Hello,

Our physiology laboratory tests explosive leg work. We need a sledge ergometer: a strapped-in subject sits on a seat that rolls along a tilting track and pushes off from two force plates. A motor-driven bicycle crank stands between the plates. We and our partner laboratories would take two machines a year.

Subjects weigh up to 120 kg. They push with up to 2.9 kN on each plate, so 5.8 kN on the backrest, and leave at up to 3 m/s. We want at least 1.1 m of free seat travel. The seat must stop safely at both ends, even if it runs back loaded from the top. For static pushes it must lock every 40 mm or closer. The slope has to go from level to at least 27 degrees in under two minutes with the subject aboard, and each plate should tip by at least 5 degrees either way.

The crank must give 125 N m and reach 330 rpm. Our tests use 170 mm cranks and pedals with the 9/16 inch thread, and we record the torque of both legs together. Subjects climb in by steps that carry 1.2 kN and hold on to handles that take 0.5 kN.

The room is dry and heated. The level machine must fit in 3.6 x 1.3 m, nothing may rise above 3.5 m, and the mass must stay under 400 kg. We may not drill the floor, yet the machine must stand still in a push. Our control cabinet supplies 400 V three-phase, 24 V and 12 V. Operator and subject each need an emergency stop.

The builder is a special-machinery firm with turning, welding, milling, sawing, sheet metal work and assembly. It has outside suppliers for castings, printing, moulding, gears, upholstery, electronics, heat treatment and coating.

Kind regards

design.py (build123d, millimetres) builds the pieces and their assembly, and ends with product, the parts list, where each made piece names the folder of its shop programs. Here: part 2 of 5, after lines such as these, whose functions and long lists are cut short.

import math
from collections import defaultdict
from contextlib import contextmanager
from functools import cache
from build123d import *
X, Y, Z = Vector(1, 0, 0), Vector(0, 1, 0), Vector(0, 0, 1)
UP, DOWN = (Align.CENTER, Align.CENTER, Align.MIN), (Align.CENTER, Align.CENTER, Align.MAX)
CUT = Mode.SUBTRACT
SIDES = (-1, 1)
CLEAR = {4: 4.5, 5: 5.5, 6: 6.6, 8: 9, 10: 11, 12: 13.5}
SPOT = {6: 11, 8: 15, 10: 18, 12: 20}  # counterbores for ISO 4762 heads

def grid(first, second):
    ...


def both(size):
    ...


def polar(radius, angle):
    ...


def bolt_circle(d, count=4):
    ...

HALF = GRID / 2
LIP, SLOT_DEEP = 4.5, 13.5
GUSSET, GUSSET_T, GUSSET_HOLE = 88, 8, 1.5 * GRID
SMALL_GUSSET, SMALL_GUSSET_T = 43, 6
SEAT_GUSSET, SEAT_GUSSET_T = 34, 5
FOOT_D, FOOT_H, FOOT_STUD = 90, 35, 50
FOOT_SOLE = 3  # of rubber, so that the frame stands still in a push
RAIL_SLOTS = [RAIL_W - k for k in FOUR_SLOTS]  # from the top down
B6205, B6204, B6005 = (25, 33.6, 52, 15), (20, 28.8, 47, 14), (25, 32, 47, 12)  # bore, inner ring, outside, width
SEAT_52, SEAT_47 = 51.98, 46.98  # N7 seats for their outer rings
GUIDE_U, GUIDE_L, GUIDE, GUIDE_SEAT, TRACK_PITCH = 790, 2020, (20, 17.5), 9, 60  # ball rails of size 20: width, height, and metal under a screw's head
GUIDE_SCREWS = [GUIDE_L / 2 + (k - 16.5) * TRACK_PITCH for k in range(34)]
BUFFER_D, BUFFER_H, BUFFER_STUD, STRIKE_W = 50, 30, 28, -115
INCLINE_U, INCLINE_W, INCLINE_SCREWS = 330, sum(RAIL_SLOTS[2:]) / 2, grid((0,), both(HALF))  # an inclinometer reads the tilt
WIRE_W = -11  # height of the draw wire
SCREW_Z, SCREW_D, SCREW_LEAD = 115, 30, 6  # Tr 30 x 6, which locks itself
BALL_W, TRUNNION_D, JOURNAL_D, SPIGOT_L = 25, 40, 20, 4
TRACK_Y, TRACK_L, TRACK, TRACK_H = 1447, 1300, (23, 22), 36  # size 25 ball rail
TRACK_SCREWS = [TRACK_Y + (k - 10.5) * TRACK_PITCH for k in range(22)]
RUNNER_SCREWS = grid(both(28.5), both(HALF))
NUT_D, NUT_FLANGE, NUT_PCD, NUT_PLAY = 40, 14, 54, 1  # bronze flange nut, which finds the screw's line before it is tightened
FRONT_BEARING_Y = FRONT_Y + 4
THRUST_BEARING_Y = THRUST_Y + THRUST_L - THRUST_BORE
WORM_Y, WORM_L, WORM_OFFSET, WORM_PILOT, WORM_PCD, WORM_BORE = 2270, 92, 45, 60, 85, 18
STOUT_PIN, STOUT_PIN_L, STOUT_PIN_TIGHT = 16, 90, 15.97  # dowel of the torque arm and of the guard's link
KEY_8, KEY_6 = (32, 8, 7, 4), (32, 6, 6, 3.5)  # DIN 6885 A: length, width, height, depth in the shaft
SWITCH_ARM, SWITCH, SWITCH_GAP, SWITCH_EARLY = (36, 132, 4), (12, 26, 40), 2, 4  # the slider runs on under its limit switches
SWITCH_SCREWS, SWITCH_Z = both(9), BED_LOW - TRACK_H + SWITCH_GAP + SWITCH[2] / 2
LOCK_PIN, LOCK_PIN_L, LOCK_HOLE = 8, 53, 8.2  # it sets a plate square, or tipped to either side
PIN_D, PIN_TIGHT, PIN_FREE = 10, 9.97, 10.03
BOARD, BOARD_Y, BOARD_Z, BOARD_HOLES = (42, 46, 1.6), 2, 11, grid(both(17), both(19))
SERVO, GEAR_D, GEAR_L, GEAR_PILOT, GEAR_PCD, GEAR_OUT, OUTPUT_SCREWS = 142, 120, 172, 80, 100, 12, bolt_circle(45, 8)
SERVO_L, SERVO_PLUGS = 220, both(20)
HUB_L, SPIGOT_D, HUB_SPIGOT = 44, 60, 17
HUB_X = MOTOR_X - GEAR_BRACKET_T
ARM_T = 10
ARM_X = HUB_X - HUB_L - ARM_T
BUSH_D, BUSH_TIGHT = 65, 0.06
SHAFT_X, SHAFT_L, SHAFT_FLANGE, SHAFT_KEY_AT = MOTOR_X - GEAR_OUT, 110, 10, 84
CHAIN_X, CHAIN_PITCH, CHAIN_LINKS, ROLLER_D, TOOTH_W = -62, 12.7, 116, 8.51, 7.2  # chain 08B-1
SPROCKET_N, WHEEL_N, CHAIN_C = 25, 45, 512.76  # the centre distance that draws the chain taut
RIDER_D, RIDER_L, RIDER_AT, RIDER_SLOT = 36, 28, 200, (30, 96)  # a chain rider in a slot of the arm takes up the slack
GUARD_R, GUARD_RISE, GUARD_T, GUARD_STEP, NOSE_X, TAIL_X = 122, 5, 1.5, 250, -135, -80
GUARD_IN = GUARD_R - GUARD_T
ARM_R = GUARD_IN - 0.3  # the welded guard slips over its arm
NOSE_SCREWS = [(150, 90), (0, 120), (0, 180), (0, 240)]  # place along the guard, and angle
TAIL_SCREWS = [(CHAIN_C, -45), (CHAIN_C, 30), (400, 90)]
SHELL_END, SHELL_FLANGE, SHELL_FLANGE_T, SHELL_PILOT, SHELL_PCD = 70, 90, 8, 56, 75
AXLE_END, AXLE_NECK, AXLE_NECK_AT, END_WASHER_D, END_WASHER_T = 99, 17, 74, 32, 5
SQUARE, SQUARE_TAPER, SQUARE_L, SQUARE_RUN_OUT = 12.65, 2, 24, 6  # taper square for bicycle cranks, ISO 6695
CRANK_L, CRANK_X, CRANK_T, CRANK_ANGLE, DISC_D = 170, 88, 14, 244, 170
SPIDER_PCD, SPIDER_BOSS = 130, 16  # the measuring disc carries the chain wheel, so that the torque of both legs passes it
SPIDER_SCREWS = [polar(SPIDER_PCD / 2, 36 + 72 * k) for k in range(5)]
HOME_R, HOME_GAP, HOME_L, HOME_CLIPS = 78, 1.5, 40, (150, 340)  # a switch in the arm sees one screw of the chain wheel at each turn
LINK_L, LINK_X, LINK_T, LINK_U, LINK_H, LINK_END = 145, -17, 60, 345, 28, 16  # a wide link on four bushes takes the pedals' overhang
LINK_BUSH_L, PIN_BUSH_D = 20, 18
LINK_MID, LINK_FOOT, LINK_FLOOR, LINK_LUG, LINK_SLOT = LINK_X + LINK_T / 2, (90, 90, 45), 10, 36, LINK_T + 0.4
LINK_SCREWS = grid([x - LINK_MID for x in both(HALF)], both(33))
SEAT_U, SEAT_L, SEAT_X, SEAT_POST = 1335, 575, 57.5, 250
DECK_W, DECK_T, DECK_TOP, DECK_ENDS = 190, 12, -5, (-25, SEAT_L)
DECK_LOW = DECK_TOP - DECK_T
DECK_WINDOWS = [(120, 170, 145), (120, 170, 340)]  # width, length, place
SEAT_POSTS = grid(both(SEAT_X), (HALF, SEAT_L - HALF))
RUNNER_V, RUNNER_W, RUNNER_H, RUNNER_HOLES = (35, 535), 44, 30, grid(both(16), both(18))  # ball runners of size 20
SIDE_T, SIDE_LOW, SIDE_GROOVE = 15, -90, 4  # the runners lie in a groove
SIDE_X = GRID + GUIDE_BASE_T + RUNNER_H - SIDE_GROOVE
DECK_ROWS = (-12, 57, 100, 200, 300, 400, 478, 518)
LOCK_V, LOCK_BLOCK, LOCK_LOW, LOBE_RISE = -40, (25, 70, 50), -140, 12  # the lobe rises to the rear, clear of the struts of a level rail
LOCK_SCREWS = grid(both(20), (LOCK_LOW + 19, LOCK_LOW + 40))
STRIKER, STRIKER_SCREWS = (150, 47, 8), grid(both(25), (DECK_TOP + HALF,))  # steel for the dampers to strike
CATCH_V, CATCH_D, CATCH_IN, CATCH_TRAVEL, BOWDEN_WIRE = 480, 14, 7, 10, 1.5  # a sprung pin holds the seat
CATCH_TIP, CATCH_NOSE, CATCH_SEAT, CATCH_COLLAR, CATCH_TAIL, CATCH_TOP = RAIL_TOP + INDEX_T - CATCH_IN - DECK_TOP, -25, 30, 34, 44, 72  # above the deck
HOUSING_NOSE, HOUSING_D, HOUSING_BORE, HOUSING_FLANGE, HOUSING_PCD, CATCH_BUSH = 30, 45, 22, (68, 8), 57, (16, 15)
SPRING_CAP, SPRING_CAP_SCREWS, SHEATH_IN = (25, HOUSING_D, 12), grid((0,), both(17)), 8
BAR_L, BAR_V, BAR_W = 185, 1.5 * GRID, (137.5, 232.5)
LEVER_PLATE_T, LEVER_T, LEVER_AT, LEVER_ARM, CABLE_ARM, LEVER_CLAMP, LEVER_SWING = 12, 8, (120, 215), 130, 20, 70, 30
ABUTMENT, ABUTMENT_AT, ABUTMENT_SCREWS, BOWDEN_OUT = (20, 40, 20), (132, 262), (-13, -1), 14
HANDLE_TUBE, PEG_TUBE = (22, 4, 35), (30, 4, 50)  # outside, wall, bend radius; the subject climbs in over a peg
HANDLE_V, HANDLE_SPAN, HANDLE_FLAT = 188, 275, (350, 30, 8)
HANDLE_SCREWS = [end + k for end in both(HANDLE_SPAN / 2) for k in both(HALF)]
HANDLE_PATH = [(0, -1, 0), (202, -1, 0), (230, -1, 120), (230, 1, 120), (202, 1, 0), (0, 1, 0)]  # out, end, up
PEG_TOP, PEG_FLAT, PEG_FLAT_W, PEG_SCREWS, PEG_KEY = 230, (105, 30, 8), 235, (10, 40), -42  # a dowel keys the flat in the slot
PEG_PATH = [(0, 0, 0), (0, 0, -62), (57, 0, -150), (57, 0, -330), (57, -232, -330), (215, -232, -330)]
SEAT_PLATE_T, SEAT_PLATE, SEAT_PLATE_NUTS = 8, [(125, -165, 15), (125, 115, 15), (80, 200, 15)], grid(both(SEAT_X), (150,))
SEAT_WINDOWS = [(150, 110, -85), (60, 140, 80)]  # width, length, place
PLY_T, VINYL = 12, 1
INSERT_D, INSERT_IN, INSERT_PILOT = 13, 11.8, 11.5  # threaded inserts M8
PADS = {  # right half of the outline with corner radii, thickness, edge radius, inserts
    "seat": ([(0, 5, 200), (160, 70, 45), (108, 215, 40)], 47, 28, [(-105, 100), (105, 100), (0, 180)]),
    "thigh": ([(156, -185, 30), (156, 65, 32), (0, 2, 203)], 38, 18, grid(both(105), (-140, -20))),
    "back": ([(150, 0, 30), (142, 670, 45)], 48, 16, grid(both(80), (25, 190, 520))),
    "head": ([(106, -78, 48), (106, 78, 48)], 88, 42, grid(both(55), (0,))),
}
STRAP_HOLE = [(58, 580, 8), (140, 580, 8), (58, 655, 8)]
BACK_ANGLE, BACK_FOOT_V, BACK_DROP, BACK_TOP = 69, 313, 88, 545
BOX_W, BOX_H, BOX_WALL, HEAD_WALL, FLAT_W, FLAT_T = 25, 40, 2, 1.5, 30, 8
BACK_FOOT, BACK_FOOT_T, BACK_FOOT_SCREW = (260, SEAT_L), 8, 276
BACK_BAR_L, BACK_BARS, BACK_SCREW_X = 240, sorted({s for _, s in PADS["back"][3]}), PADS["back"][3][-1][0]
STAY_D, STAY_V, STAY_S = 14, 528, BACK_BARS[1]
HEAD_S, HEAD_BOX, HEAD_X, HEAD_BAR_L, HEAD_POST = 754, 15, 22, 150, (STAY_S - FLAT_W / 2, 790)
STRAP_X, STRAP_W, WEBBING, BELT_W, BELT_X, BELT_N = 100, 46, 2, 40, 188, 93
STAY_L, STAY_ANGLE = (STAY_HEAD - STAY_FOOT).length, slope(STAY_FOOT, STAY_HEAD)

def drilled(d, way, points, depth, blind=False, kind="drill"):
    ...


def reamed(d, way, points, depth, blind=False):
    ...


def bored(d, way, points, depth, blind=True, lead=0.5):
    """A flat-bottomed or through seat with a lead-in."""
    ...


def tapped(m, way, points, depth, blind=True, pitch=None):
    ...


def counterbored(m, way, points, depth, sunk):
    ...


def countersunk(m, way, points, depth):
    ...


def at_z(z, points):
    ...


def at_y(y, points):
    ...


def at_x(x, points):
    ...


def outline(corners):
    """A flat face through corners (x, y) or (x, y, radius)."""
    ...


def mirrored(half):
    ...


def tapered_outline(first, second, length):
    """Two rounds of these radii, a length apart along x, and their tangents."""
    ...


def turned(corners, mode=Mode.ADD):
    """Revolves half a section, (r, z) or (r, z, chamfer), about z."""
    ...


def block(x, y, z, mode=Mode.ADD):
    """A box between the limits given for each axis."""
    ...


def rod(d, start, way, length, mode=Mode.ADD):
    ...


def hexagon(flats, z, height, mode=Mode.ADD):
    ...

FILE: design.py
def make_amplifier_board():
    with BuildPart() as board:
        with BuildSketch():
            Rectangle(*BOARD[:2])
            with Locations(*BOARD_HOLES):
                Circle(1.6, mode=CUT)
        extrude(amount=BOARD[2])
    return board.part


# ======== Crank drive

HUB_END = HUB_L + HUB_SPIGOT
CLIP_AT, CLIP_SLOT, CLIP_GROOVE = HUB_L + ARM_T + 0.1, 2.15, 57
HUB = [(GEAR_PILOT / 2 + 0.02, 0, 0.5), (GEAR_D / 2, 0, 0.5), (GEAR_D / 2, HUB_L, 0.5), (SPIGOT_D / 2 - 0.02, HUB_L), (SPIGOT_D / 2 - 0.02, HUB_END, 0.8),
       (SEAT_47 / 2, HUB_END, 0.5), (SEAT_47 / 2, HUB_END - B6005[3]), (20, HUB_END - B6005[3]), (20, 26), (GEAR_PILOT / 2 + 0.02, 26)]


def clip_groove(z):
    """For a circlip DIN 471 60 x 2."""
    turned([(CLIP_GROOVE / 2, z), (SPIGOT_D / 2, z), (SPIGOT_D / 2, z + CLIP_SLOT), (CLIP_GROOVE / 2, z + CLIP_SLOT)], CUT)


def make_drive_hub():
    with BuildPart() as hub:
        turned(HUB)
        clip_groove(CLIP_AT)
        counterbored(8, -Z, at_z(HUB_L, bolt_circle(GEAR_PCD)), HUB_L, 9)
    return hub.part


SHAFT_SHOULDER = SHAFT_X - (HUB_X - HUB_END + B6005[3])
SHAFT = [(0, -3), (9.99, -3, 0.5), (9.99, 0), (29, 0, 0.5), (29, SHAFT_FLANGE, 0.5), (15, SHAFT_FLANGE), (15, SHAFT_SHOULDER), (12.5, SHAFT_SHOULDER), (12.5, SHAFT_L, 1), (0, SHAFT_L)]


def keyway(key, d, z):
    """A closed keyway on the +x side of a shaft."""
    with BuildSketch(Plane((d / 2 - key[3], 0, z), Z, X)) as slot:
        SlotOverall(*key[:2])
    extrude(slot.sketch, key[3], mode=CUT)


def make_drive_shaft():
    with BuildPart() as shaft:
        turned(SHAFT)
        keyway(KEY_8, B6005[0], SHAFT_KEY_AT)
        tapped(8, -Z, [(0, 0, SHAFT_L)], 22)
        drilled(CLEAR[6], Z, at_z(0, OUTPUT_SCREWS), SHAFT_FLANGE)
    return shaft.part


def guard_outline(radius, start=-math.inf, end=math.inf):
    """The guard's oblong, or the part of it between two places along it."""
    with BuildSketch() as shape:
        with Locations((CHAIN_C / 2, GUARD_RISE)):
            SlotCenterToCenter(CHAIN_C, 2 * radius)
        start, end = max(start, -CHAIN_C), min(end, 2 * CHAIN_C)
        with Locations(((start + end) / 2, 0)):
            Rectangle(end - start, 4 * radius, mode=Mode.INTERSECT)
    return shape.sketch


def rim(screws, radius, z):
    """Points on the guard's rim, each with the way in."""
    return [(Vector(a, GUARD_RISE, z) + Vector(polar(radius, angle)), -Vector(polar(1, angle))) for a, angle in screws]


def make_guard_arm():
    with BuildPart() as arm:
        with BuildSketch():
            add(guard_outline(ARM_R))
            SlotCenterPoint((RIDER_AT, sum(RIDER_SLOT) / 2), (RIDER_AT, RIDER_SLOT[0]), CLEAR[8], mode=CUT)
        extrude(amount=ARM_T)
        bored(BUSH_D, -Z, [(0, 0, ARM_T)], ARM_T, blind=False)
        bored(SHELL_PILOT, -Z, [(CHAIN_C, 0, ARM_T)], ARM_T, blind=False)
        tapped(6, -Z, [(CHAIN_C + a, b, ARM_T) for a, b in bolt_circle(SHELL_PCD)], ARM_T, blind=False)
        tapped(8, -Z, [(CHAIN_C - HOME_R, 0, ARM_T)], ARM_T, blind=False, pitch=1)
        tapped(4, -Z, at_z(ARM_T, grid(HOME_CLIPS, (CLIP_SCREW,))), ARM_T, blind=False)
        for point, way in rim(NOSE_SCREWS + TAIL_SCREWS, ARM_R, ARM_T / 2):
            tapped(5, way, [point], 13)
    return arm.part


def guard_band(face_x, screws, **part):
    width = ARM_X + ARM_T - face_x
    with BuildPart() as band:
        extrude(guard_outline(GUARD_R, **part) - guard_outline(GUARD_IN, **part), width)
        for point, way in rim(screws, GUARD_R + 1, width - ARM_T / 2):
            drilled(CLEAR[5], way, [point], GUARD_T + 2)
    return band.part


def make_nose_band():
    return guard_band(NOSE_X, NOSE_SCREWS, end=GUARD_STEP)


def make_tail_band():
    return guard_band(TAIL_X, TAIL_SCREWS, start=GUARD_STEP)


STEP_H = TAIL_X - NOSE_X + GUARD_T


def make_nose_face():
    t, a = GUARD_T, GUARD_STEP
    step = [(a - 3 * t, 0), (a, 0, 2 * t), (a, STEP_H), (a - t, STEP_H), (a - t, t, t), (a - 3 * t, t)]
    with BuildPart() as face:
        extrude(guard_outline(GUARD_IN, end=a - 3 * t), t)
        extrude(Plane.XZ.offset(-GUARD_RISE) * outline(step), GUARD_IN, both=True)
    return face.part


def make_tail_face():
    with BuildPart() as face:
        extrude(guard_outline(GUARD_IN, start=GUARD_STEP), GUARD_T)
        drilled(SPIDER_PCD + SPIDER_BOSS + 4, -Z, [(CHAIN_C, 0, GUARD_T)], GUARD_T)
    return face.part


SHELL_L, SHELL_SHOULDER, SHELL_CLIP_AT = SHELL_END - ARM_X, LINK_X - ARM_X - 0.05, LINK_X + LINK_T - ARM_X + 0.05
SHELL = [(SEAT_47 / 2, 0, 0.5), (SHELL_PILOT / 2 - 0.02, 0, 0.5), (SHELL_PILOT / 2 - 0.02, ARM_T), (SHELL_FLANGE / 2, ARM_T, 0.5), (SHELL_FLANGE / 2, ARM_T + SHELL_FLANGE_T, 0.5),
         (32, ARM_T + SHELL_FLANGE_T), (32, SHELL_SHOULDER), (SPIGOT_D / 2 - 0.02, SHELL_SHOULDER), (SPIGOT_D / 2 - 0.02, SHELL_L, 1), (SEAT_47 / 2, SHELL_L, 0.5),
         (SEAT_47 / 2, SHELL_L - B6005[3]), (20, SHELL_L - B6005[3]), (20, B6005[3]), (SEAT_47 / 2, B6005[3])]


def make_crank_shell():
    with BuildPart() as shell:
        turned(SHELL)
        clip_groove(SHELL_CLIP_AT)
        drilled(CLEAR[6], Z, at_z(ARM_T, bolt_circle(SHELL_PCD)), SHELL_FLANGE_T)
    return shell.part


AXLE_SHOULDERS, AXLE_GROOVE, AXLE_SLOT = (ARM_X + B6005[3], SHELL_END - B6005[3]), 23.9, 1.3  # for circlips DIN 471 25 x 1.2
AXLE_CLIPS, SQUARE_LEAN = (ARM_X - AXLE_SLOT, SHELL_END), math.tan(math.radians(SQUARE_TAPER))
AXLE = [(0, -AXLE_END), (AXLE_NECK / 2, -AXLE_END, 1), (AXLE_NECK / 2, -AXLE_NECK_AT), (12.5, -AXLE_NECK_AT, 1), (12.5, AXLE_SHOULDERS[0]), (15, AXLE_SHOULDERS[0]),
        (15, AXLE_SHOULDERS[1]), (12.5, AXLE_SHOULDERS[1]), (12.5, AXLE_NECK_AT, 1), (AXLE_NECK / 2, AXLE_NECK_AT), (AXLE_NECK / 2, AXLE_END, 1), (0, AXLE_END)]


def square_flat(end, out):
    """What is cut from one end of the axle to leave a flat that looks out this way."""
    root = AXLE_END - SQUARE_L
    corners = [(SQUARE / 2, AXLE_END), (SQUARE / 2 + SQUARE_L * SQUARE_LEAN, root, SQUARE_RUN_OUT), (AXLE_NECK, root), (AXLE_NECK, AXLE_END)]
    return Plane((0, 0, 0), out, out.cross(end * Z)) * outline(corners)


def make_crank_axle():
    with BuildPart() as axle:  # from bar that comes quenched and tempered
        turned(AXLE)
        for end, z in zip(SIDES, AXLE_CLIPS):
            turned([(AXLE_GROOVE / 2, z), (15, z), (15, z + AXLE_SLOT), (AXLE_GROOVE / 2, z + AXLE_SLOT)], CUT)
            for out in (X, Y, -X, -Y):
                extrude(square_flat(end, out), AXLE_NECK, both=True, mode=CUT)
            tapped(8, -end * Z, [(0, 0, end * AXLE_END)], 20)
    return axle.part


def make_end_washer():
    with BuildPart() as washer:  # holds a hub on the end of its shaft
        Cylinder(END_WASHER_D / 2, END_WASHER_T, align=UP)
        drilled(CLEAR[8], -Z, [(0, 0, END_WASHER_T)], END_WASHER_T)
    return washer.part


def link_outline():
    return tapered_outline(LINK_END, BUSH_D / 2 + 12, LINK_L)


def make_guard_link():
    with BuildPart() as link:
        extrude(link_outline(), LINK_T)
        bored(BUSH_D, -Z, [(LINK_L, 0, LINK_T)], LINK_T, blind=False)
        reamed(PIN_BUSH_D, -Z, [(0, 0, LINK_T)], LINK_T)
    return link.part


def make_link_foot():
    w, l, h = LINK_FOOT
    with BuildPart() as foot:
        Box(w, l, LINK_FLOOR, align=UP)
        Box(w, LINK_LUG, h, align=UP)
        block(both(LINK_SLOT / 2), both(l / 2), (LINK_FLOOR, h), CUT)
        drilled(CLEAR[8], -Z, at_z(LINK_FLOOR, LINK_SCREWS), LINK_FLOOR)
        reamed(STOUT_PIN_TIGHT, -X, [(w / 2, 0, LINK_H)], w)
    return foot.part


# ======== Carriage and seat

DECK_SCREWS, HOUSING_SCREWS = grid(both(SIDE_X + SIDE_T / 2), DECK_ROWS), bolt_circle(HOUSING_PCD)


def windows(sizes):
    for width, length, v in sizes:
        with Locations((0, v)):
            RectangleRounded(width, length, 15, mode=CUT)


def make_carriage_deck():
    with BuildPart() as deck:
        with BuildSketch():
            with Locations((0, sum(DECK_ENDS) / 2)):
                RectangleRounded(DECK_W, DECK_ENDS[1] - DECK_ENDS[0], 2)
            windows(DECK_WINDOWS)
        extrude(amount=DECK_T)
        drilled(CLEAR[10], -Z, at_z(DECK_T, SEAT_POSTS), DECK_T)
        drilled(CLEAR[6], -Z, at_z(DECK_T, DECK_SCREWS), DECK_T)
        bored(HOUSING_NOSE, -Z, [(0, CATCH_V, DECK_T)], DECK_T, blind=False)
        tapped(6, -Z, [(x, CATCH_V + v, DECK_T) for x, v in HOUSING_SCREWS], DECK_T, blind=False)
        tapped(5, -Y, [(0, DECK_ENDS[1], WIRE_W - DECK_LOW)], 12)
    return deck.part


SIDE_RUNNER_SCREWS = [(v + dv, RAIL_SLOTS[0] + dw) for v in RUNNER_V for dw, dv in RUNNER_HOLES]
SIDE_LOCK_SCREWS, GROOVE_W = [(LOCK_V + v, w) for v, w in LOCK_SCREWS], RUNNER_W + 0.05


def side_outline():
    front, rear = LOCK_V - LOCK_BLOCK[1] / 2, LOCK_V + LOCK_BLOCK[1] / 2
    return outline([(front, LOCK_LOW, 4), (rear, LOCK_LOW + LOBE_RISE, 4), (rear + 30, SIDE_LOW, 15), (DECK_ENDS[1], SIDE_LOW, 4), (DECK_ENDS[1], DECK_LOW, 4), (-30, DECK_LOW, 15), (front, -36, 10)])


def carriage_side(side):
    """Its inner face is z = 0."""
    with BuildPart() as plate:
        extrude(side_outline(), SIDE_T, dir=side * Z)
        block(both(2 * SEAT_L), [RAIL_SLOTS[0] + w for w in both(GROOVE_W / 2)], (0, side * SIDE_GROOVE), CUT)
        drilled(CLEAR[5], side * Z, at_z(side * SIDE_GROOVE, SIDE_RUNNER_SCREWS), SIDE_T - SIDE_GROOVE)
        drilled(CLEAR[8], side * Z, at_z(0, SIDE_LOCK_SCREWS), SIDE_T)
        tapped(6, -Y, [(v, DECK_LOW, side * SIDE_T / 2) for v in DECK_ROWS], 15)
    return plate.part


def make_left_carriage_side():
    return carriage_side(1)


def make_right_carriage_side():
    return carriage_side(-1)


def make_stop_block():
    w, l, h = LOCK_BLOCK
    with BuildPart() as stop:
        block((-w, 0), both(l / 2), (0, h))
        tapped(8, -X, [(0, v, z - LOCK_LOW) for v, z in LOCK_SCREWS], w, blind=False)
    return stop.part


def make_striker_plate():
    wide, high, thick = STRIKER
    with BuildPart() as plate:  # y is the rail's w
        with BuildSketch():
            with Locations((0, DECK_LOW + high / 2)):
                RectangleRounded(wide, high, 4)
            SlotCenterPoint((0, DECK_LOW), (0, WIRE_W), 14, mode=CUT)  # for the draw wire's eye
        extrude(amount=thick)
        countersunk(8, -Z, at_z(thick, STRIKER_SCREWS), thick)
    return plate.part


HOUSING = [(0, CATCH_NOSE), (HOUSING_NOSE / 2 - 0.02, CATCH_NOSE, 1), (HOUSING_NOSE / 2 - 0.02, 0), (HOUSING_FLANGE[0] / 2, 0, 0.5), (HOUSING_FLANGE[0] / 2, HOUSING_FLANGE[1], 0.5),
           (HOUSING_D / 2, HOUSING_FLANGE[1]), (HOUSING_D / 2, CATCH_TOP, 0.5), (HOUSING_BORE / 2, CATCH_TOP), (HOUSING_BORE / 2, CATCH_SEAT), (0, CATCH_SEAT)]


def make_catch_housing():
    with BuildPart() as housing:
        turned(HOUSING)
        reamed(CATCH_BUSH[0], Z, [(0, 0, CATCH_NOSE)], CATCH_SEAT - CATCH_NOSE)
        drilled(CLEAR[6], Z, at_z(0, HOUSING_SCREWS), HOUSING_FLANGE[1])
        tapped(4, -Z, at_z(CATCH_TOP, SPRING_CAP_SCREWS), 10)
    return housing.part


CATCH_PIN = [(0, CATCH_TIP), (CATCH_D / 2 - 0.02, CATCH_TIP, 0.5), (CATCH_D / 2 - 0.02, CATCH_SEAT), (10, CATCH_SEAT, 0.5), (10, CATCH_COLLAR, 0.5), (6, CATCH_COLLAR), (6, CATCH_TAIL, 1), (0, CATCH_TAIL)]


def make_catch_pin():
    with BuildPart() as pin:  # from bar that comes quenched and tempered
        turned(CATCH_PIN)
        tapped(5, -Z, [(0, 0, CATCH_TAIL)], 10)
    return pin.part


def make_spring_cap():
    thick = SPRING_CAP[2]
    with BuildPart() as cap:
        Box(*SPRING_CAP, align=UP)
        drilled(CLEAR[4], -Z, at_z(thick, SPRING_CAP_SCREWS), thick)
        drilled(2, -Z, [(0, 0, thick)], thick)
        drilled(5.2, -Z, [(0, 0, thick)], SHEATH_IN, blind=True)
    return cap.part


def from_lever(v, w):
    return v - LEVER_AT[0], w - LEVER_AT[1]


def make_lever_plate():
    t = LEVER_PLATE_T
    corners = [(45, 115, 5), (100, 115, 10), (134, 135, 10), (136, 236, 10), (158, 246, 6), (158, 277, 8), (108, 277, 8), (45, 255, 5)]
    with BuildPart() as plate:  # the outer face is z = 0
        extrude(outline([(*from_lever(v, w), r) for v, w, r in corners]), t)
        countersunk(8, Z, at_z(0, [from_lever(BAR_V, w) for w in BAR_W]), t)
        tapped(6, Z, [(0, 0, 0)], t, blind=False)
        tapped(8, Z, [(0, -LEVER_CLAMP, 0)], t, blind=False)
        drilled(CLEAR[5], Z, at_z(0, [from_lever(ABUTMENT_AT[0] + v, ABUTMENT_AT[1]) for v in ABUTMENT_SCREWS]), t)
    return plate.part


def make_catch_lever():
    arc = CenterArc((0, 0), LEVER_CLAMP, -90, LEVER_SWING)
    with BuildPart() as lever:
        with BuildSketch():
            with Locations(((CABLE_ARM - LEVER_ARM) / 2, 0)):
                SlotCenterToCenter(CABLE_ARM + LEVER_ARM, 20)
            Polygon((-13, 0), (-13, -LEVER_CLAMP), polar(LEVER_CLAMP, LEVER_SWING - 90), (13, 0), align=None)
            SlotArc(arc, 26)
            SlotArc(arc, 8.3, mode=CUT)  # its ends stop the lever
        extrude(amount=LEVER_T)
        reamed(8.03, -Z, [(0, 0, LEVER_T)], LEVER_T)
        countersunk(6, -Z, [(-LEVER_ARM, 0, LEVER_T)], LEVER_T)
        tapped(5, -Z, [(CABLE_ARM, 0, LEVER_T)], LEVER_T, blind=False)
    return lever.part


def make_cable_abutment():
    w, l, h = ABUTMENT
    cable = [(-BOWDEN_OUT, LEVER_AT[0] + CABLE_ARM - ABUTMENT_AT[0], h / 2)]
    with BuildPart() as stop:
        block((-w, 0), both(l / 2), both(h / 2))
        tapped(5, -X, at_x(0, grid(ABUTMENT_SCREWS, (0,))), 14)
        drilled(2, -Z, cable, h)
        drilled(5.2, -Z, cable, 10, blind=True)
    return stop.part


def bent_tube(points, d, wall, radius):
    with BuildLine(mode=Mode.PRIVATE) as path:
        FilletPolyline(*points, radius=radius)
    with BuildSketch(Plane(points[0], z_dir=Vector(points[1]) - Vector(points[0])), mode=Mode.PRIVATE) as section:
        Circle(d / 2)
        Circle(d / 2 - wall, mode=CUT)
    sweep(section.sketch, path.wire())


def handle_path():
    return [(x, end * HANDLE_SPAN / 2, z) for x, end, z in HANDLE_PATH]


def make_handle():
    with BuildPart() as handle:
        bent_tube(handle_path(), *HANDLE_TUBE)
    return handle.part


def make_handle_flat():
    thick = HANDLE_FLAT[2]
    with BuildPart() as flat:
        Box(*HANDLE_FLAT, align=UP)
        drilled(CLEAR[8], -Z, at_z(thick, grid(HANDLE_SCREWS, (0,))), thick)
        drilled(4, -Z, at_z(thick, grid(both(HANDLE_SPAN / 2), (0,))), thick)  # vents for welding
    return flat.part


def peg_path(side):
    return [(side * x, y, z) for x, y, z in PEG_PATH]


def foot_peg(side):
    with BuildPart() as peg:
        bent_tube(peg_path(side), *PEG_TUBE)
    return peg.part


def make_left_peg():
    return foot_peg(1)


def make_right_peg():
    return foot_peg(-1)


def make_peg_flat():
    thick = PEG_FLAT[2]
    with BuildPart() as flat:
        Box(*PEG_FLAT, align=UP)
        drilled(CLEAR[8], -Z, at_z(thick, grid(PEG_SCREWS, (0,))), thick)
        reamed(PIN_TIGHT, Z, [(PEG_KEY, 0, 0)], thick)
    return flat.part


SEAT_PLATE_SCREWS = PADS["seat"][3] + PADS["thigh"][3]


def make_seat_plate():
    t = SEAT_PLATE_T
    with BuildPart() as plate:
        with BuildSketch():
            add(outline(mirrored(SEAT_PLATE)))
            windows(SEAT_WINDOWS)
        extrude(amount=t)
        countersunk(10, -Z, at_z(t, SEAT_POSTS[::2]), t)
        countersunk(8, -Z, at_z(t, SEAT_PLATE_NUTS), t)
        drilled(CLEAR[8], -Z, at_z(t, SEAT_PLATE_SCREWS), t)
    return plate.part


def make_back_foot():
    t, start = BACK_FOOT_T, BACK_FOOT[0]
    with BuildPart() as foot:
        block(both(FLAT_W / 2), (0, BACK_FOOT[1] - start), (0, t))
        for m, v in ((8, BACK_FOOT_SCREW), (10, SEAT_L - HALF)):
            drilled(CLEAR[m], -Z, [(0, v - start, t)], t)
    return foot.part


def box_section(w, h, wall):
    with BuildSketch() as section:
        RectangleRounded(w, h, 2 * wall)
        RectangleRounded(w - 2 * wall, h - 2 * wall, wall, mode=CUT)
    return section.sketch


def mitre(z, angle, keep):
    """Cuts an end through the axis at z; the cut rises toward +y by the angle."""
    split(bisect_by=Plane((0, 0, z), X, (0, *polar(1, 90 + angle))), keep=keep)


def make_back_upright():
    with BuildPart() as upright:
        extrude(Plane.XY.offset(-BOX_H) * box_section(BOX_W, BOX_H, BOX_WALL), BOX_H + BACK_DROP + BACK_TOP)
        mitre(0, 90 - BACK_ANGLE, Keep.TOP)
    return upright.part


STAY_MITRES = (90 - BACK_ANGLE - STAY_ANGLE, 90 - STAY_ANGLE)


def make_back_stay():
    with BuildPart() as stay:
        rod(STAY_D, (0, 0, -STAY_D), Z, STAY_L + 2 * STAY_D)
        mitre(0, STAY_MITRES[0], Keep.TOP)
        mitre(STAY_L, STAY_MITRES[1], Keep.BOTTOM)
    return stay.part


def cross_flat(length, x):
    Box(length, FLAT_W, FLAT_T, align=DOWN)
    drilled(CLEAR[8], -Z, at_z(0, grid(both(x), (0,))), FLAT_T)


def make_back_bar():
    with BuildPart() as bar:
        cross_flat(BACK_BAR_L, BACK_SCREW_X)
        tapped(8, -Z, at_z(0, grid(both(STRAP_X), (0,))), FLAT_T, blind=False)  # for the harness
    return bar.part


def make_head_bar():
    with BuildPart() as bar:
        cross_flat(HEAD_BAR_L, PADS["head"][3][-1][0])
    return bar.part


def make_head_post():
    with BuildPart() as post:
        extrude(box_section(HEAD_BOX, HEAD_BOX, HEAD_WALL), HEAD_POST[1] - HEAD_POST[0])
    return post.part


def pad_outline(pad, inset):
    with BuildSketch() as shape:
        add(outline(mirrored(PADS[pad][0])))
        if inset:
            offset(amount=-inset)
    return shape.sketch


def strap_holes(inset):
    with BuildSketch() as holes:
        add(outline(STRAP_HOLE))
        if inset:
            offset(amount=inset)
        mirror(about=Plane.YZ)
    return holes.sketch


def pad_body(pad, inset, low=0):
    """The rounded shape of a pad, set in from its cover's outside."""
    _, thick, edge, _ = PADS[pad]
    with BuildPart() as body:
        extrude(Plane.XY.offset(low) * pad_outline(pad, inset), thick - inset - low)
        fillet(body.faces().sort_by(Axis.Z)[-1].edges(), edge - inset)
        if pad == "back":
            extrude(strap_holes(inset), thick, mode=CUT)
    return body.part


def pad_board(pad):
    with BuildPart() as board:
        extrude(pad_outline(pad, VINYL), PLY_T)
        if pad == "back":
            extrude(strap_holes(VINYL), PLY_T, mode=CUT)
        drilled(INSERT_PILOT, -Z, at_z(PLY_T, PADS[pad][3]), PLY_T)
    return board.part


def pad_cover(pad):
    with BuildPart() as cover:
        add(pad_body(pad, 0))
        add(pad_body(pad, VINYL), mode=CUT)
    return cover.part


def make_seat_board():
    return pad_board("seat")


def make_seat_foam():
    return pad_body("seat", VINYL, PLY_T)


def make_seat_cover():
    return pad_cover("seat")


def make_thigh_board():
    return pad_board("thigh")


def make_thigh_foam():
    return pad_body("thigh", VINYL, PLY_T)


def make_thigh_cover():
    return pad_cover("thigh")


def make_back_board():
    return pad_board("back")


def make_back_foam():
    return pad_body("back", VINYL, PLY_T)


def make_back_cover():
    return pad_cover("back")


def make_head_board():
    return pad_board("head")


def make_head_foam():
    return pad_body("head", VINYL, PLY_T)


def make_head_cover():
    return pad_cover("head")


# ======== Standard parts

SOCKET_HEADS = {4: (7, 3), 5: (8.5, 4), 6: (10, 5), 8: (13, 6), 10: (16, 8), 12: (18, 10)}  # head, key
SUNK_KEYS = {5: 3, 6: 4, 8: 5, 10: 6}


def shank(m, length):
    return [(m / 2, -length, 0.6), (0, -length)]


def make_socket_screw(m, length):
    head, key = SOCKET_HEADS[m]
    with BuildPart() as screw:
        turned([(0, m), (head / 2, m, 0.08 * m), (head / 2, 0), (m / 2, 0), *shank(m, length)])
        hexagon(key, m, -0.55 * m, CUT)
    return screw.part


def make_sunk_screw(m, length):
    with BuildPart() as screw:
        turned([(0, 0), (1.12 * m, 0), (m / 2, -0.62 * m), *shank(m, length)])
        hexagon(SUNK_KEYS[m], 0, -0.44 * m, CUT)
    return screw.part


def make_button_screw(m, length):
    with BuildPart() as screw:
        turned([(0, 0.55 * m), (0.38 * m, 0.55 * m), (0.72 * m, 0.38 * m), (0.95 * m, 0.08 * m), (0.95 * m, 0), (m / 2, 0), *shank(m, length)])
        hexagon(SUNK_KEYS[m], 0.55 * m, -0.4 * m, CUT)
    return screw.part


def make_set_screw(m, length):
    with BuildPart() as screw:
        turned([(0, 0), (m / 2, 0), *shank(m, length)])
        hexagon(m / 2, 0, -m / 2, CUT)
    return screw.part


def make_tapping_screw():
    with BuildPart() as screw:
        turned([(0, 2.4), (2.75, 2.4, 1), (2.75, 0), (1.45, 0), (1.45, -7.2), (0.3, -9.5), (0, -9.5)])
        with Locations((0, 0, 2.4)):
            for angle in (0, 90):
                Box(3, 0.7, 1.4, rotation=(0, 0, angle), align=DOWN, mode=CUT)
    return screw.part


def make_nut(m, flats, height):
    with BuildPart() as nut:
        turned([(m / 2, 0), (0.58 * flats, 0, 0.07 * flats), (0.58 * flats, height, 0.07 * flats), (m / 2, height)])
        hexagon(flats, 0, height, Mode.INTERSECT)
    return nut.part


def make_ring(bore, outside, width):
    with BuildPart() as ring:
        Cylinder(outside / 2, width, align=UP)
        Cylinder(bore / 2, width, align=UP, mode=CUT)
    return ring.part


def make_inner_ring(bearing):
    bore, ring, _, width = bearing
    return make_ring(bore, ring, width)


def make_outer_ring(bearing):
    _, ring, outside, width = bearing
    with BuildPart() as race:
        turned([(ring / 2 + 0.1, 0), (outside / 2, 0, 0.3), (outside / 2, width, 0.3), (ring / 2 + 0.1, width)])
    return race.part


def make_dowel(d, length):
    with BuildPart() as pin:
        turned([(0, 0), (d / 2, 0, 1), (d / 2, length, 1), (0, length)])
    return pin.part


def make_core_screw():
    with BuildPart() as screw:
        turned([(0, 6.5), (6.5, 6.5), (9.7, 3.5), (9.7, 0), (4.9, 0), (4.9, -5), (6, -6), *shank(12, 30)])
        hexagon(8, 6.5, -4.5, CUT)
    return screw.part


def make_slot_cover():
    with BuildPart() as cover:
        extrude(Plane.YZ * outline(mirrored([(5.8, 0.6), (6.5, 0), (5.08, 0), (5.08, -LIP - 0.02), (5.6, -LIP - 0.02), (4.7, -6.2), (4.3, -6.2), (4.3, -1)])), 30, both=True)
    return cover.part


CLIP_BAND, CLIP_SCREW, CLIP_W = 1.2, 13, 15


def make_cable_clip(d):
    with BuildPart() as clip:
        rod(d + 2 * CLIP_BAND, (0, -CLIP_W / 2, d / 2 + CLIP_BAND), Y, CLIP_W)
        block((0, CLIP_SCREW + 5), both(CLIP_W / 2), (0, 2 * CLIP_BAND))
        rod(d, (0, -CLIP_W / 2, d / 2 + CLIP_BAND), Y, CLIP_W, CUT)
        rod(4.4, (CLIP_SCREW, 0, 0), Z, 2 * CLIP_BAND, CUT)
    return clip.part


LUG_T, LUG_L, LUG_D, TOOTHED = 1.7, 18, 5.5, 1.2


def make_earth_lug():
    with BuildPart() as lug:
        Cylinder(4.75, LUG_T, align=UP)
        block((0, LUG_L - 7), both(2.5), (0, LUG_T))
        rod(LUG_D, (LUG_L - 8, 0, LUG_D / 2), X, 8)
        Cylinder(2.65, LUG_T, align=UP, mode=CUT)
    return lug.part


def make_slot_nut(m):
    with BuildPart() as nut:
        extrude(Plane.YZ.offset(-8) * outline(mirrored([(5, -7.5), (7.5, -5), (7.5, 0), (4.85, 0), (4.85, 1.8)])), 22, dir=X)
        Cylinder(m / 2, 30, mode=CUT)
    return nut.part


def make_key(size):
    with BuildPart() as key:
        with BuildSketch():
            SlotOverall(*size[:2])
        extrude(amount=size[2])
    return key.part


def make_circlip(groove, thick, wide, lug):
    inner, gap = groove / 2, 0.09 * groove + 1.5
    with BuildPart() as ring:
        with BuildSketch():
            with Locations((0, 0.2 * wide)):
                Circle(inner + 0.8 * wide)
            Rectangle(gap + 9, inner + lug, align=(Align.CENTER, Align.MAX))
            Circle(inner + lug, mode=Mode.INTERSECT)
            Circle(inner, mode=CUT)
            Rectangle(gap, groove, align=(Align.CENTER, Align.MAX), mode=CUT)
            with Locations(*grid(both(gap / 2 + 2.2), (-math.sqrt((inner + lug / 2) ** 2 - (gap / 2 + 2.2) ** 2),))):
                Circle(1, mode=CUT)
        extrude(amount=thick)
    return ring.part

def make_wood_insert():
    with BuildPart() as insert:
        turned([(4, 1.2), (8, 1.2), (8, 0), (INSERT_D / 2, 0), (INSERT_D / 2, -INSERT_IN, 1), (4, -INSERT_IN)])
        hexagon(8.2, 1.2, -5, CUT)
    return insert.part


def make_gland(m, flats, high, bore):
    with BuildPart() as gland:
        turned([(bore / 2, -8), (m / 2, -8), (m / 2, 0), (0.4 * flats, 0), (0.4 * flats, 5.5), (0.55 * flats, 5.5), (0.55 * flats, high, 2.4), (bore / 2, high)])
        hexagon(flats, 0, 3.5)
        Cylinder(bore / 2, 2 * high, mode=CUT)
    return gland.part


def make_tube_plug():
    bore = PEG_TUBE[0] / 2 - PEG_TUBE[1]
    neck, rib = bore - 1.5, bore + 0.35
    with BuildPart() as plug:
        turned([(0, 1.5), (PEG_TUBE[0] / 2, 1.5, 0.8), (PEG_TUBE[0] / 2, 0), (neck, 0), (neck, -11), (neck - 1.2, -11), (neck - 1.2, 0), (0, 0)])
        for z in (-4, -7, -10):  # ribs that the tube bends back
            turned([(neck, z), (rib, z), (rib, z + 0.5), (neck, z + 0.9)])
    return plug.part


def make_box_plug(w, h, wall):
    tight = [size - 2 * wall + 0.06 for size in (w, h)]
    with BuildPart() as plug:
        with BuildSketch():
            RectangleRounded(w, h, 2 * wall)
        extrude(amount=3)
        with BuildSketch():
            RectangleRounded(*tight, wall)
            Rectangle(*[size - 4 for size in tight], mode=CUT)
        extrude(amount=-11)
    return plug.part


def gusset(size, wall, holes, ribs):
    """A die-cast corner bracket: its legs lie along x and z."""
    with BuildPart() as corner:
        extrude(Plane.XZ * outline([(0, 0), (size, 0), (size, wall), (wall, wall), (wall, size), (0, size)]), size / 2, both=True)
        for y in ribs:
            extrude(Plane.XZ.offset(y) * outline([(0, 0), (size, 0), (size, wall), (wall, size), (0, size)]), 2, both=True)
        for along, across in holes:
            rod(CLEAR[8], (along, across, 0), Z, wall, CUT)
            rod(CLEAR[8], (0, across, along), X, wall, CUT)
    return corner.part


GUSSET_HOLES, SMALL_GUSSET_HOLES = grid((GUSSET_HOLE,), both(HALF)), [(HALF, 0)]


def make_gusset():
    return gusset(GUSSET, GUSSET_T, GUSSET_HOLES, (0, *both(GUSSET / 2 - 2)))


def make_small_gusset():
    return gusset(SMALL_GUSSET, SMALL_GUSSET_T, SMALL_GUSSET_HOLES, both(SMALL_GUSSET / 2 - 2))


def make_seat_gusset():
    return gusset(SEAT_GUSSET, SEAT_GUSSET_T, SMALL_GUSSET_HOLES, both(SEAT_GUSSET / 2 - 2))


FOOT_BALL = 15 - FOOT_H


def make_foot_stud():
    with BuildPart() as stud:
        turned([(0, FOOT_STUD), (8, FOOT_STUD, 1.2), (8, 0), (6, 0), (6, FOOT_BALL), (0, FOOT_BALL)])
        hexagon(24, 0, -9)
        with Locations((0, 0, FOOT_BALL)):
            Sphere(10.5)
    return stud.part


def make_foot_pad():
    with BuildPart() as pad:
        turned([(0, FOOT_SOLE - FOOT_H), (FOOT_D / 2, FOOT_SOLE - FOOT_H), (FOOT_D / 2, 8 - FOOT_H, 2), (19, 15 - FOOT_H), (15, 20 - FOOT_H), (0, 20 - FOOT_H)])
        with Locations((0, 0, FOOT_BALL)):
            Sphere(10.55, mode=CUT)
    return pad.part


def make_foot_sole():
    with BuildPart() as sole:
        rod(FOOT_D - 2, (0, 0, -FOOT_H), Z, FOOT_SOLE)
    return sole.part


ROD_END_BALL, ROD_END_H = 34.93, 78


def make_rod_end():
    with BuildPart() as eye:
        Cylinder(25, 18, rotation=(90, 0, 0))
        fillet(eye.edges().filter_by(GeomType.CIRCLE), 2.7)
        turned([(0, -21), (11.6, -21), (11.2, -26.5), (10, -31), (10, -ROD_END_H, 1), (0, -ROD_END_H)])
        Sphere(ROD_END_BALL / 2 + 0.03, mode=CUT)
    return eye.part


def make_rod_end_ball():
    with BuildPart() as ball:
        Sphere(ROD_END_BALL / 2)
        Box(ROD_END_BALL, BALL_W, ROD_END_BALL, mode=Mode.INTERSECT)
        Cylinder(JOURNAL_D / 2, BALL_W, rotation=(90, 0, 0), mode=CUT)
    return ball.part


def make_buffer_plate():
    with BuildPart() as plate:
        turned([(0, 2.5), (BUFFER_D / 2 - 0.3, 2.5), (BUFFER_D / 2 - 0.3, 0), (5, 0), *shank(10, BUFFER_STUD)])
    return plate.part


def make_buffer_rubber():
    with BuildPart() as rubber:
        turned([(0, 2.5), (BUFFER_D / 2, 2.5), (BUFFER_D / 2, BUFFER_H, 3), (0, BUFFER_H)])
    return rubber.part


def make_lever_knob():
    with BuildPart() as knob:
        with BuildSketch(Plane.XY.offset(10)) as star:
            Circle(16)
            with PolarLocations(18, 7):
                Circle(4.8, mode=CUT)
            fillet(star.vertices(), 1.9)
        extrude(amount=11)
        Cylinder(8, 10, align=UP)
        Cylinder(5, 13, align=UP, mode=CUT)
    return knob.part


def make_lever_knob_stud():
    with BuildPart() as stud:
        turned([(0, 13), (5, 13), (5, 0), (4, 0), *shank(8, 20)])
    return stud.part


def make_plate_pin():
    with BuildPart() as pin:
        turned([(0, 10), (4, 10), (4, 2.5), (6, 2.5), (6, 0), (LOCK_PIN / 2, 0), *shank(LOCK_PIN, LOCK_PIN_L)])
    return pin.part


def make_plate_knob():
    with BuildPart() as knob:
        turned([(4, 2.5), (11, 2.5, 1.5), (11, 17.5, 1.5), (4, 17.5), (4, 21.5, 0.6), (0, 21.5), (0, 10), (4, 10)])
    return knob.part


def make_ball_knob():
    with BuildPart() as ball:
        with Locations((0, 0, 10)):
            Sphere(12.5)
        Cylinder(15, 15, align=DOWN, mode=CUT)
        Cylinder(3, 12, align=UP, mode=CUT)
    return ball.part


def make_shoulder_screw():
    with BuildPart() as screw:
        turned([(0, 15.5), (6.5, 15.5, 0.5), (6.5, 10), (3.99, 10), (3.99, 0), (3, 0), *shank(6, 11)])
        hexagon(4, 15.5, -3.3, CUT)
    return screw.part


def make_wire_clamp():
    with BuildPart() as clamp:
        hexagon(8, 0, 11)
        Cylinder(2.5, 7.5, align=DOWN)
        rod(BOWDEN_WIRE, (0, -5, BOWDEN_OUT - LEVER_T), Y, 10, CUT)
    return clamp.part


def make_wire_eye():
    with BuildPart() as eye:
        turned([(0, 5), (4, 5), (4, 0), (2.5, 0), *shank(5, 10)])
        with Locations((0, 0, 9)):
            Torus(4.5, 1.5, rotation=(90, 0, 0))
    return eye.part


# ======== Bought units

def track_section(size, play):
    w, waist, h = size[0] / 2 + play, 0.36 * size[0] + play, size[1]
    return Plane.XZ * outline(mirrored([(w, -play), (w, 0.45 * h), (waist, 0.58 * h), (waist, 0.68 * h), (w, 0.8 * h), (w, h - 1 + play), (w - 1, h + play)]))


def make_ball_rail():
    with BuildPart() as rail:
        extrude(track_section(TRACK, 0), TRACK_L / 2, both=True)
        with Locations(*[(0, y - TRACK_Y, TRACK[1]) for y in TRACK_SCREWS]):
            CounterBoreHole(3.5, 5.5, 9)
    return rail.part


def make_ball_runner():
    with BuildPart() as runner:
        block(both(23.5), both(29), (5.5, TRACK_H))
        block(both(35), both(29), (TRACK_H - 14, TRACK_H))
        block(both(22.8), both(42), (5.5, TRACK_H - 1.5))
        extrude(track_section(TRACK, 0.05), 42, both=True, mode=CUT)
        for point in at_z(TRACK_H, RUNNER_SCREWS):
            rod(8, point, -Z, 14, CUT)
    return runner.part


def make_guide_rail():
    with BuildPart() as rail:
        extrude(track_section(GUIDE, 0), GUIDE_L / 2, both=True)
        with Locations(*[(0, u - GUIDE_L / 2, GUIDE[1]) for u in GUIDE_SCREWS]):
            CounterBoreHole(3, 4.75, GUIDE[1] - GUIDE_SEAT)
    return rail.part


def make_guide_runner():
    with BuildPart() as runner:
        block(both(RUNNER_W / 2), both(25.25), (4.6, RUNNER_H))
        block(both(RUNNER_W / 2 - 0.7), both(38.75), (4.6, RUNNER_H - 1.5))
        extrude(track_section(GUIDE, 0.05), 40, both=True, mode=CUT)
        for point in at_z(RUNNER_H, RUNNER_HOLES):
            rod(5, point, -Z, 6, CUT)
    return runner.part


SCREW_START, SCREW_END, SCREW_KEY_Y = FRONT_BEARING_Y - 5, WORM_Y + WORM_L + 0.2, WORM_Y + WORM_L / 2  # the gearbox floats between a circlip and the end washer
SCREW_NUT_Y, SCREW_THREAD_L = THRUST_BEARING_Y + 2 * B6204[3], 10
SCREW_CLIPS = [(B6204[0], FRONT_BEARING_Y), (WORM_BORE, WORM_Y)]  # DIN 471, each in a groove 1 smaller that ends here


def make_lead_screw():
    shoulder, journal, thread_end = FRONT_BEARING_Y + B6204[3], B6204[0] / 2, SCREW_NUT_Y + SCREW_THREAD_L  # both ends lie inside the thread's root, which is 23
    section = [(0, SCREW_START), (journal, SCREW_START, 0.8), (journal, shoulder), (SCREW_D / 2, shoulder, 1.5), (SCREW_D / 2, THRUST_BEARING_Y, 1.5), (journal, THRUST_BEARING_Y),
               (journal, thread_end), (WORM_BORE / 2, thread_end), (WORM_BORE / 2, SCREW_END, 0.5), (0, SCREW_END)]
    with BuildPart() as screw:
        turned([(r, y - SCREW_START, *c) for r, y, *c in section])
        for d, y in SCREW_CLIPS:
            z = y - SCREW_START
            turned([((d - 1) / 2, z - AXLE_SLOT), (d, z - AXLE_SLOT), (d, z), ((d - 1) / 2, z)], CUT)
        keyway(KEY_6, WORM_BORE, SCREW_KEY_Y - SCREW_START)
        rod(8, (0, 0, SCREW_END - SCREW_START), -Z, 22, CUT)
    return screw.part


def make_screw_nut():
    with BuildPart() as nut:
        turned([(SCREW_D / 2 + 0.05, -NUT_FLANGE), (34, -NUT_FLANGE, 0.5), (34, 0), (NUT_D / 2, 0), (NUT_D / 2, 76, 1), (SCREW_D / 2 + 0.05, 76)])
        for point in at_z(-NUT_FLANGE, bolt_circle(NUT_PCD)):
            rod(CLEAR[6], point, Z, NUT_FLANGE, CUT)
            rod(SPOT[6], point, Z, 6.5, CUT)
    return nut.part


def make_shaft_nut():
    with BuildPart() as nut:
        turned([(10, 0), (13, 0), (16, 1.8), (16, 6), (10, 6)])
        with PolarLocations(16, 4):
            Box(4, 4, 20, mode=CUT)
    return nut.part


WORM_AXIS = (WORM_L / 2, WORM_OFFSET)
TILT_MOTOR_X, TILT_MOTOR_D, TILT_BOX_X = 95, 139, 190


def make_worm_gearbox():
    with BuildPart() as case:
        extrude(Plane.XZ.offset(-8) * outline(mirrored([(50, -55, 12), (50, 78, 12)])), WORM_L - 16, dir=Y)
        rod(100, (0, 0, 0), Y, WORM_L)
        rod(WORM_PILOT, (0, 0, 0), -Y, 3)
        rod(64, (-58, *WORM_AXIS), X, 140)
        rod(48, (-64, *WORM_AXIS), X, 6)
        rod(105, (TILT_MOTOR_X - 13, *WORM_AXIS), X, 13)
        for z in (-40, -22, -4):
            block(both(54), (12, WORM_L - 12), (z, z + 4))
        rod(40.1, (0, -3, 0), Y, WORM_L + 3, CUT)
        for point in at_y(0, bolt_circle(WORM_PCD)):
            rod(8, point, Y, 14, CUT)
    return case.part


def keyed_bore(key, d, z):
    rod(d, (0, 0, z[0]), Z, z[1] - z[0], CUT)
    block((0, d / 2 + key[2] - key[3] + 0.3), both(key[1] / 2), z, CUT)


def make_worm_wheel_shaft():
    with BuildPart() as shaft:
        Cylinder(20, WORM_L, align=UP)
        keyed_bore(KEY_6, WORM_BORE + 0.02, (0, WORM_L))
    return shaft.part


def make_tilt_motor():
    r = TILT_MOTOR_D / 2
    with BuildPart() as motor:
        turned([(0, 0), (52, 0), (52, 8), (61, 14), (61, 160), (r, 160), (r, 235, 12), (0, 235)])
        with Locations((0, 0, 20)):
            with PolarLocations(r - 6, 24, start_angle=7.5):
                Box(12, 3, 135, align=UP)
        block(both(30), (55, r), (TILT_BOX_X - TILT_MOTOR_X - 30, TILT_BOX_X - TILT_MOTOR_X + 30))
        with Locations((0, 0, 235)):
            with PolarLocations(35, 12):
                Box(28, 5, 4, mode=CUT)  # air inlets of the fan cowl
    return motor.part


def make_tilt_motor_box():
    with BuildPart() as box:
        Box(80, 80, 48, align=UP)
        fillet(box.edges().filter_by(Axis.Z) + box.edges().group_by(Axis.Z)[-1], 6)
        rod(20, (0, -40, 20), -Y, 20)
    return box.part


def make_limit_switch():
    t, l, h = SWITCH
    with BuildPart() as switch:
        Box(l, h, t, align=UP)
        with Locations(*grid(SWITCH_SCREWS, (0,))):
            Cylinder(CLEAR[4] / 2, t, align=UP, mode=CUT)
    return switch.part


INCLINE_T, INCLINE_CABLE = 20, (-35, 15, 10)


def make_inclinometer():
    with BuildPart() as sensor:
        with BuildSketch():
            RectangleRounded(50, 60, 5)
            with Locations(*INCLINE_SCREWS):
                Circle(CLEAR[5] / 2, mode=CUT)
        extrude(amount=INCLINE_T)
        rod(12, INCLINE_CABLE, X, 12)
    return sensor.part


def make_home_switch():
    with BuildPart() as switch:  # its sensing face is z = 0
        turned([(0, 0), (4, 0, 0.4), (4, HOME_L, 0.4), (0, HOME_L)])
    return switch.part


GEAR_RING = (27, 97)


def make_gear_flange():
    with BuildPart() as flange:
        turned([(32, 1 - GEAR_OUT), (GEAR_PILOT / 2, 1 - GEAR_OUT, 0.5), (GEAR_PILOT / 2, 0), (GEAR_D / 2, 0, 1), (GEAR_D / 2, GEAR_RING[0]), (0, GEAR_RING[0]), (0, 15), (32, 15)])
        for point in at_z(0, bolt_circle(GEAR_PCD)):
            rod(8, point, Z, 16, CUT)
    return flange.part


def make_gear_output():
    with BuildPart() as output:
        turned([(0, 4 - GEAR_OUT), (10, 4 - GEAR_OUT), (10, -GEAR_OUT), (31.95, -GEAR_OUT, 0.5), (31.95, 14.95), (0, 14.95)])
        for point in at_z(-GEAR_OUT, OUTPUT_SCREWS):
            rod(6, point, Z, 13, CUT)
    return output.part


def make_gear_ring():
    with BuildPart() as ring:
        turned([(0, GEAR_RING[0]), (GEAR_D / 2, GEAR_RING[0], 0.5), (GEAR_D / 2, GEAR_RING[1], 0.5), (0, GEAR_RING[1])])
    return ring.part


def servo_outline():
    return outline(mirrored([(SERVO / 2, -SERVO / 2, 14), (SERVO / 2, SERVO / 2, 14)]))


def make_gear_adapter():
    with BuildPart() as adapter:
        rod(GEAR_D, (0, 0, GEAR_RING[1]), Z, GEAR_L - GEAR_RING[1])
        extrude(Plane.XY.offset(GEAR_L) * servo_outline(), -22)
        for point in at_z(GEAR_L - 22, bolt_circle(165)):
            rod(16, point, -Z, 10)
            rod(8, Vector(point) - Z * 10, Z, 5, CUT)
    return adapter.part


PLUG_AT, PLUG_H, PLUG_L = 162, 20, 50
PLUG_SEATS = [(0, SERVO / 2, PLUG_AT + z) for z in SERVO_PLUGS]


def make_servo_motor():
    with BuildPart() as motor:
        extrude(servo_outline(), SERVO_L)
        with Locations((0, 0, 22)):
            with PolarLocations(SERVO / 2, 4):
                with GridLocations(0, 14, 1, 8):
                    Box(10, 7, SERVO_L - 105, align=UP, mode=CUT)  # cooling ribs
        with Locations((0, 0, SERVO_L - 40)):
            with PolarLocations(SERVO / 2, 4):
                Box(2, SERVO, 1.5, mode=CUT)  # seam of the brake housing
        turned([(0, SERVO_L), (58, SERVO_L), (58, SERVO_L + 35, 5), (0, SERVO_L + 35)])
        for point in PLUG_SEATS:
            rod(20, point, -Y, 8, CUT)
    return motor.part


def make_angled_socket():
    with BuildPart() as plug:
        Cylinder(13, 4, align=UP)
        rod(20, (0, 0, -7), Z, PLUG_H + 7)
        rod(25, (0, -14, PLUG_H), Y, PLUG_L - 8)
        rod(18, (0, 0, PLUG_H), Y, PLUG_L)
    return plug.part


def pitch_radius(teeth):
    return CHAIN_PITCH / 2 / math.sin(math.pi / teeth)


def sprocket(teeth):
    """A toothed disc about z with a gap along +x."""
    p, seat = pitch_radius(teeth), 0.51 * ROLLER_D
    spread = 28 + 150 / teeth
    (x0, y0), (dx, dy) = polar(seat, 90 + spread), polar(9, spread)
    with BuildSketch(mode=Mode.PRIVATE) as gap:
        with BuildLine():
            ThreePointArc((p + x0, y0), (p - seat, 0), (p + x0, -y0))
            Polyline((p + x0, -y0), (p + x0 + dx, -y0 - dy), (p + x0 + dx, y0 + dy), (p + x0, y0))
        make_face()
    with BuildSketch() as disc:
        Circle(p + 1.8)
        with PolarLocations(0, teeth):
            add(gap.sketch, mode=CUT)
    extrude(disc.sketch, TOOTH_W / 2, both=True)


LIMITER_END = SHAFT_X - SHAFT_L - 1 - CHAIN_X


def make_torque_limiter():
    boss = HUB_X - HUB_END - CHAIN_X
    with BuildPart() as limiter:
        sprocket(SPROCKET_N)
        turned([(0, boss), (15.5, boss), (15.5, 8), (39, 8), (39, -12), (33, -13), (36, -20), (33, -27), (22, -27), (22, LIMITER_END), (0, LIMITER_END)])
        hexagon(55, -27, -12)
        keyed_bore(KEY_8, B6005[0] + 0.02, (LIMITER_END, boss))
    return limiter.part


def make_chain_wheel():
    with BuildPart() as wheel:  # it runs clear of the axle
        sprocket(WHEEL_N)
        Cylinder(B6005[0] / 2 + 0.1, TOOTH_W, mode=CUT)
        with PolarLocations(50, len(SPIDER_SCREWS)):
            Cylinder(18, TOOTH_W, mode=CUT)
        with Locations(*SPIDER_SCREWS):
            Cylinder(4, TOOTH_W, mode=CUT)
        with Locations((HOME_R, 0)):
            Cylinder(3, TOOTH_W, mode=CUT)
    return wheel.part


CHAIN_LEAN = math.degrees(math.asin((pitch_radius(WHEEL_N) - pitch_radius(SPROCKET_N)) / CHAIN_C))
CHAIN_RUN = CHAIN_C * math.cos(math.radians(CHAIN_LEAN)) / CHAIN_PITCH  # pitches in a straight run
SPROCKET_GAP = 90 + CHAIN_LEAN
WHEEL_GAP = SPROCKET_GAP + CHAIN_RUN * 360 / WHEEL_N


def chain_pins():
    small, large, wrap = pitch_radius(SPROCKET_N), pitch_radius(WHEEL_N), WHEEL_N * (0.5 + CHAIN_LEAN / 180)
    far, pins = Vector(CHAIN_C, 0), []
    for k in range(CHAIN_LINKS):
        if k < CHAIN_RUN:
            pins.append(Vector(polar(small, SPROCKET_GAP)) + Vector(polar(k * CHAIN_PITCH, CHAIN_LEAN)))
        elif k < CHAIN_RUN + wrap:
            pins.append(far + Vector(polar(large, WHEEL_GAP - k * 360 / WHEEL_N)))
        elif k < 2 * CHAIN_RUN + wrap:
            pins.append(far + Vector(polar(large, -SPROCKET_GAP)) - Vector(polar((k - CHAIN_RUN - wrap) * CHAIN_PITCH, -CHAIN_LEAN)))
        else:
            pins.append(Vector(polar(small, SPROCKET_GAP + (CHAIN_LINKS - k) * 360 / SPROCKET_N)))
    return pins


def make_chain():
    with BuildPart() as chain:
        with BuildSketch(mode=Mode.PRIVATE) as plates:
            for side, mode in ((1, Mode.ADD), (-1, CUT)):
                small, large = [pitch_radius(n) + side * 5.9 for n in (SPROCKET_N, WHEEL_N)]
                (x0, y0), (x1, y1) = polar(small, SPROCKET_GAP), polar(large, SPROCKET_GAP)
                with BuildLine():
                    Line((x0, y0), (CHAIN_C + x1, y1))
                    ThreePointArc((CHAIN_C + x1, y1), (CHAIN_C + large, 0), (CHAIN_C + x1, -y1))
                    Line((CHAIN_C + x1, -y1), (x0, -y0))
                    ThreePointArc((x0, -y0), (-small, 0), (x0, y0))
                make_face(mode=mode)
        for side in SIDES:
            extrude(Plane.XY.offset(side * 3.9) * plates.sketch, side * 3.3)
        with Locations(*chain_pins()):
            Cylinder(ROLLER_D / 2, 17)
    return chain.part


RIDER_B = (pitch_radius(SPROCKET_N) + 5.9 + RIDER_D / 2) / math.cos(math.radians(CHAIN_LEAN)) + RIDER_AT * math.tan(math.radians(CHAIN_LEAN))  # it just touches a new chain


def make_chain_rider():
    with BuildPart() as rider:
        turned([(4, 0), (RIDER_D / 2 - 0.02, 0, 1), (RIDER_D / 2 - 0.02, RIDER_L, 1), (4, RIDER_L)])
    return rider.part


PEDAL_THREAD, PEDAL_PITCH, PEDAL_MID = 14.29, 1.27, 58  # 9/16 inch x 20; left-handed on the rider's left
CRANK_HUB, DISC_FACE = CRANK_X - 6, CRANK_X - 1


def crank(rim):
    with BuildPart() as arm:
        extrude(Plane.XY.offset(CRANK_X) * outline([(0, -15), (CRANK_L, -10), (CRANK_L, 10), (0, 15)]), CRANK_T)
        chamfer(arm.edges().group_by(Axis.Z)[-1].sort_by(SortBy.LENGTH)[-2:], 3)
        rod(27, (CRANK_L, 0, CRANK_X), Z, CRANK_T)
        turned([(0, CRANK_HUB), *rim, (21, DISC_FACE), (21, CRANK_X + CRANK_T, 2), (0, CRANK_X + CRANK_T)])
        with BuildSketch(Plane.XY.offset(CRANK_HUB)):  # as drawn up tight on the taper
            mouth = SQUARE + 2 * (AXLE_END - CRANK_HUB) * SQUARE_LEAN - 0.02
            Rectangle(mouth, mouth)
        extrude(amount=CRANK_X + CRANK_T - CRANK_HUB, taper=SQUARE_TAPER, mode=CUT)
        rod(PEDAL_THREAD, (CRANK_L, 0, CRANK_X), Z, CRANK_T, CUT)
    return arm.part


def make_left_crank():
    return crank([(21, CRANK_HUB)])


def make_right_crank():
    with BuildPart() as arm:
        add(crank([(DISC_D / 2, CRANK_HUB), (DISC_D / 2, DISC_FACE, 2)]))
        for point in at_z(-CHAIN_X + TOOTH_W / 2, SPIDER_SCREWS):
            rod(SPIDER_BOSS, point, Z, CRANK_HUB - point[2])
        countersunk(8, -Z, at_z(DISC_FACE, SPIDER_SCREWS), DISC_FACE + CHAIN_X)
    return arm.part


def make_pedal_spindle():
    with BuildPart() as spindle:
        turned([(0, 92), (8, 92), (8, 86), (6, 86), (6, 8), (PEDAL_THREAD / 2, 8), *shank(PEDAL_THREAD, 12)])
        hexagon(17, 0, 8)
    return spindle.part
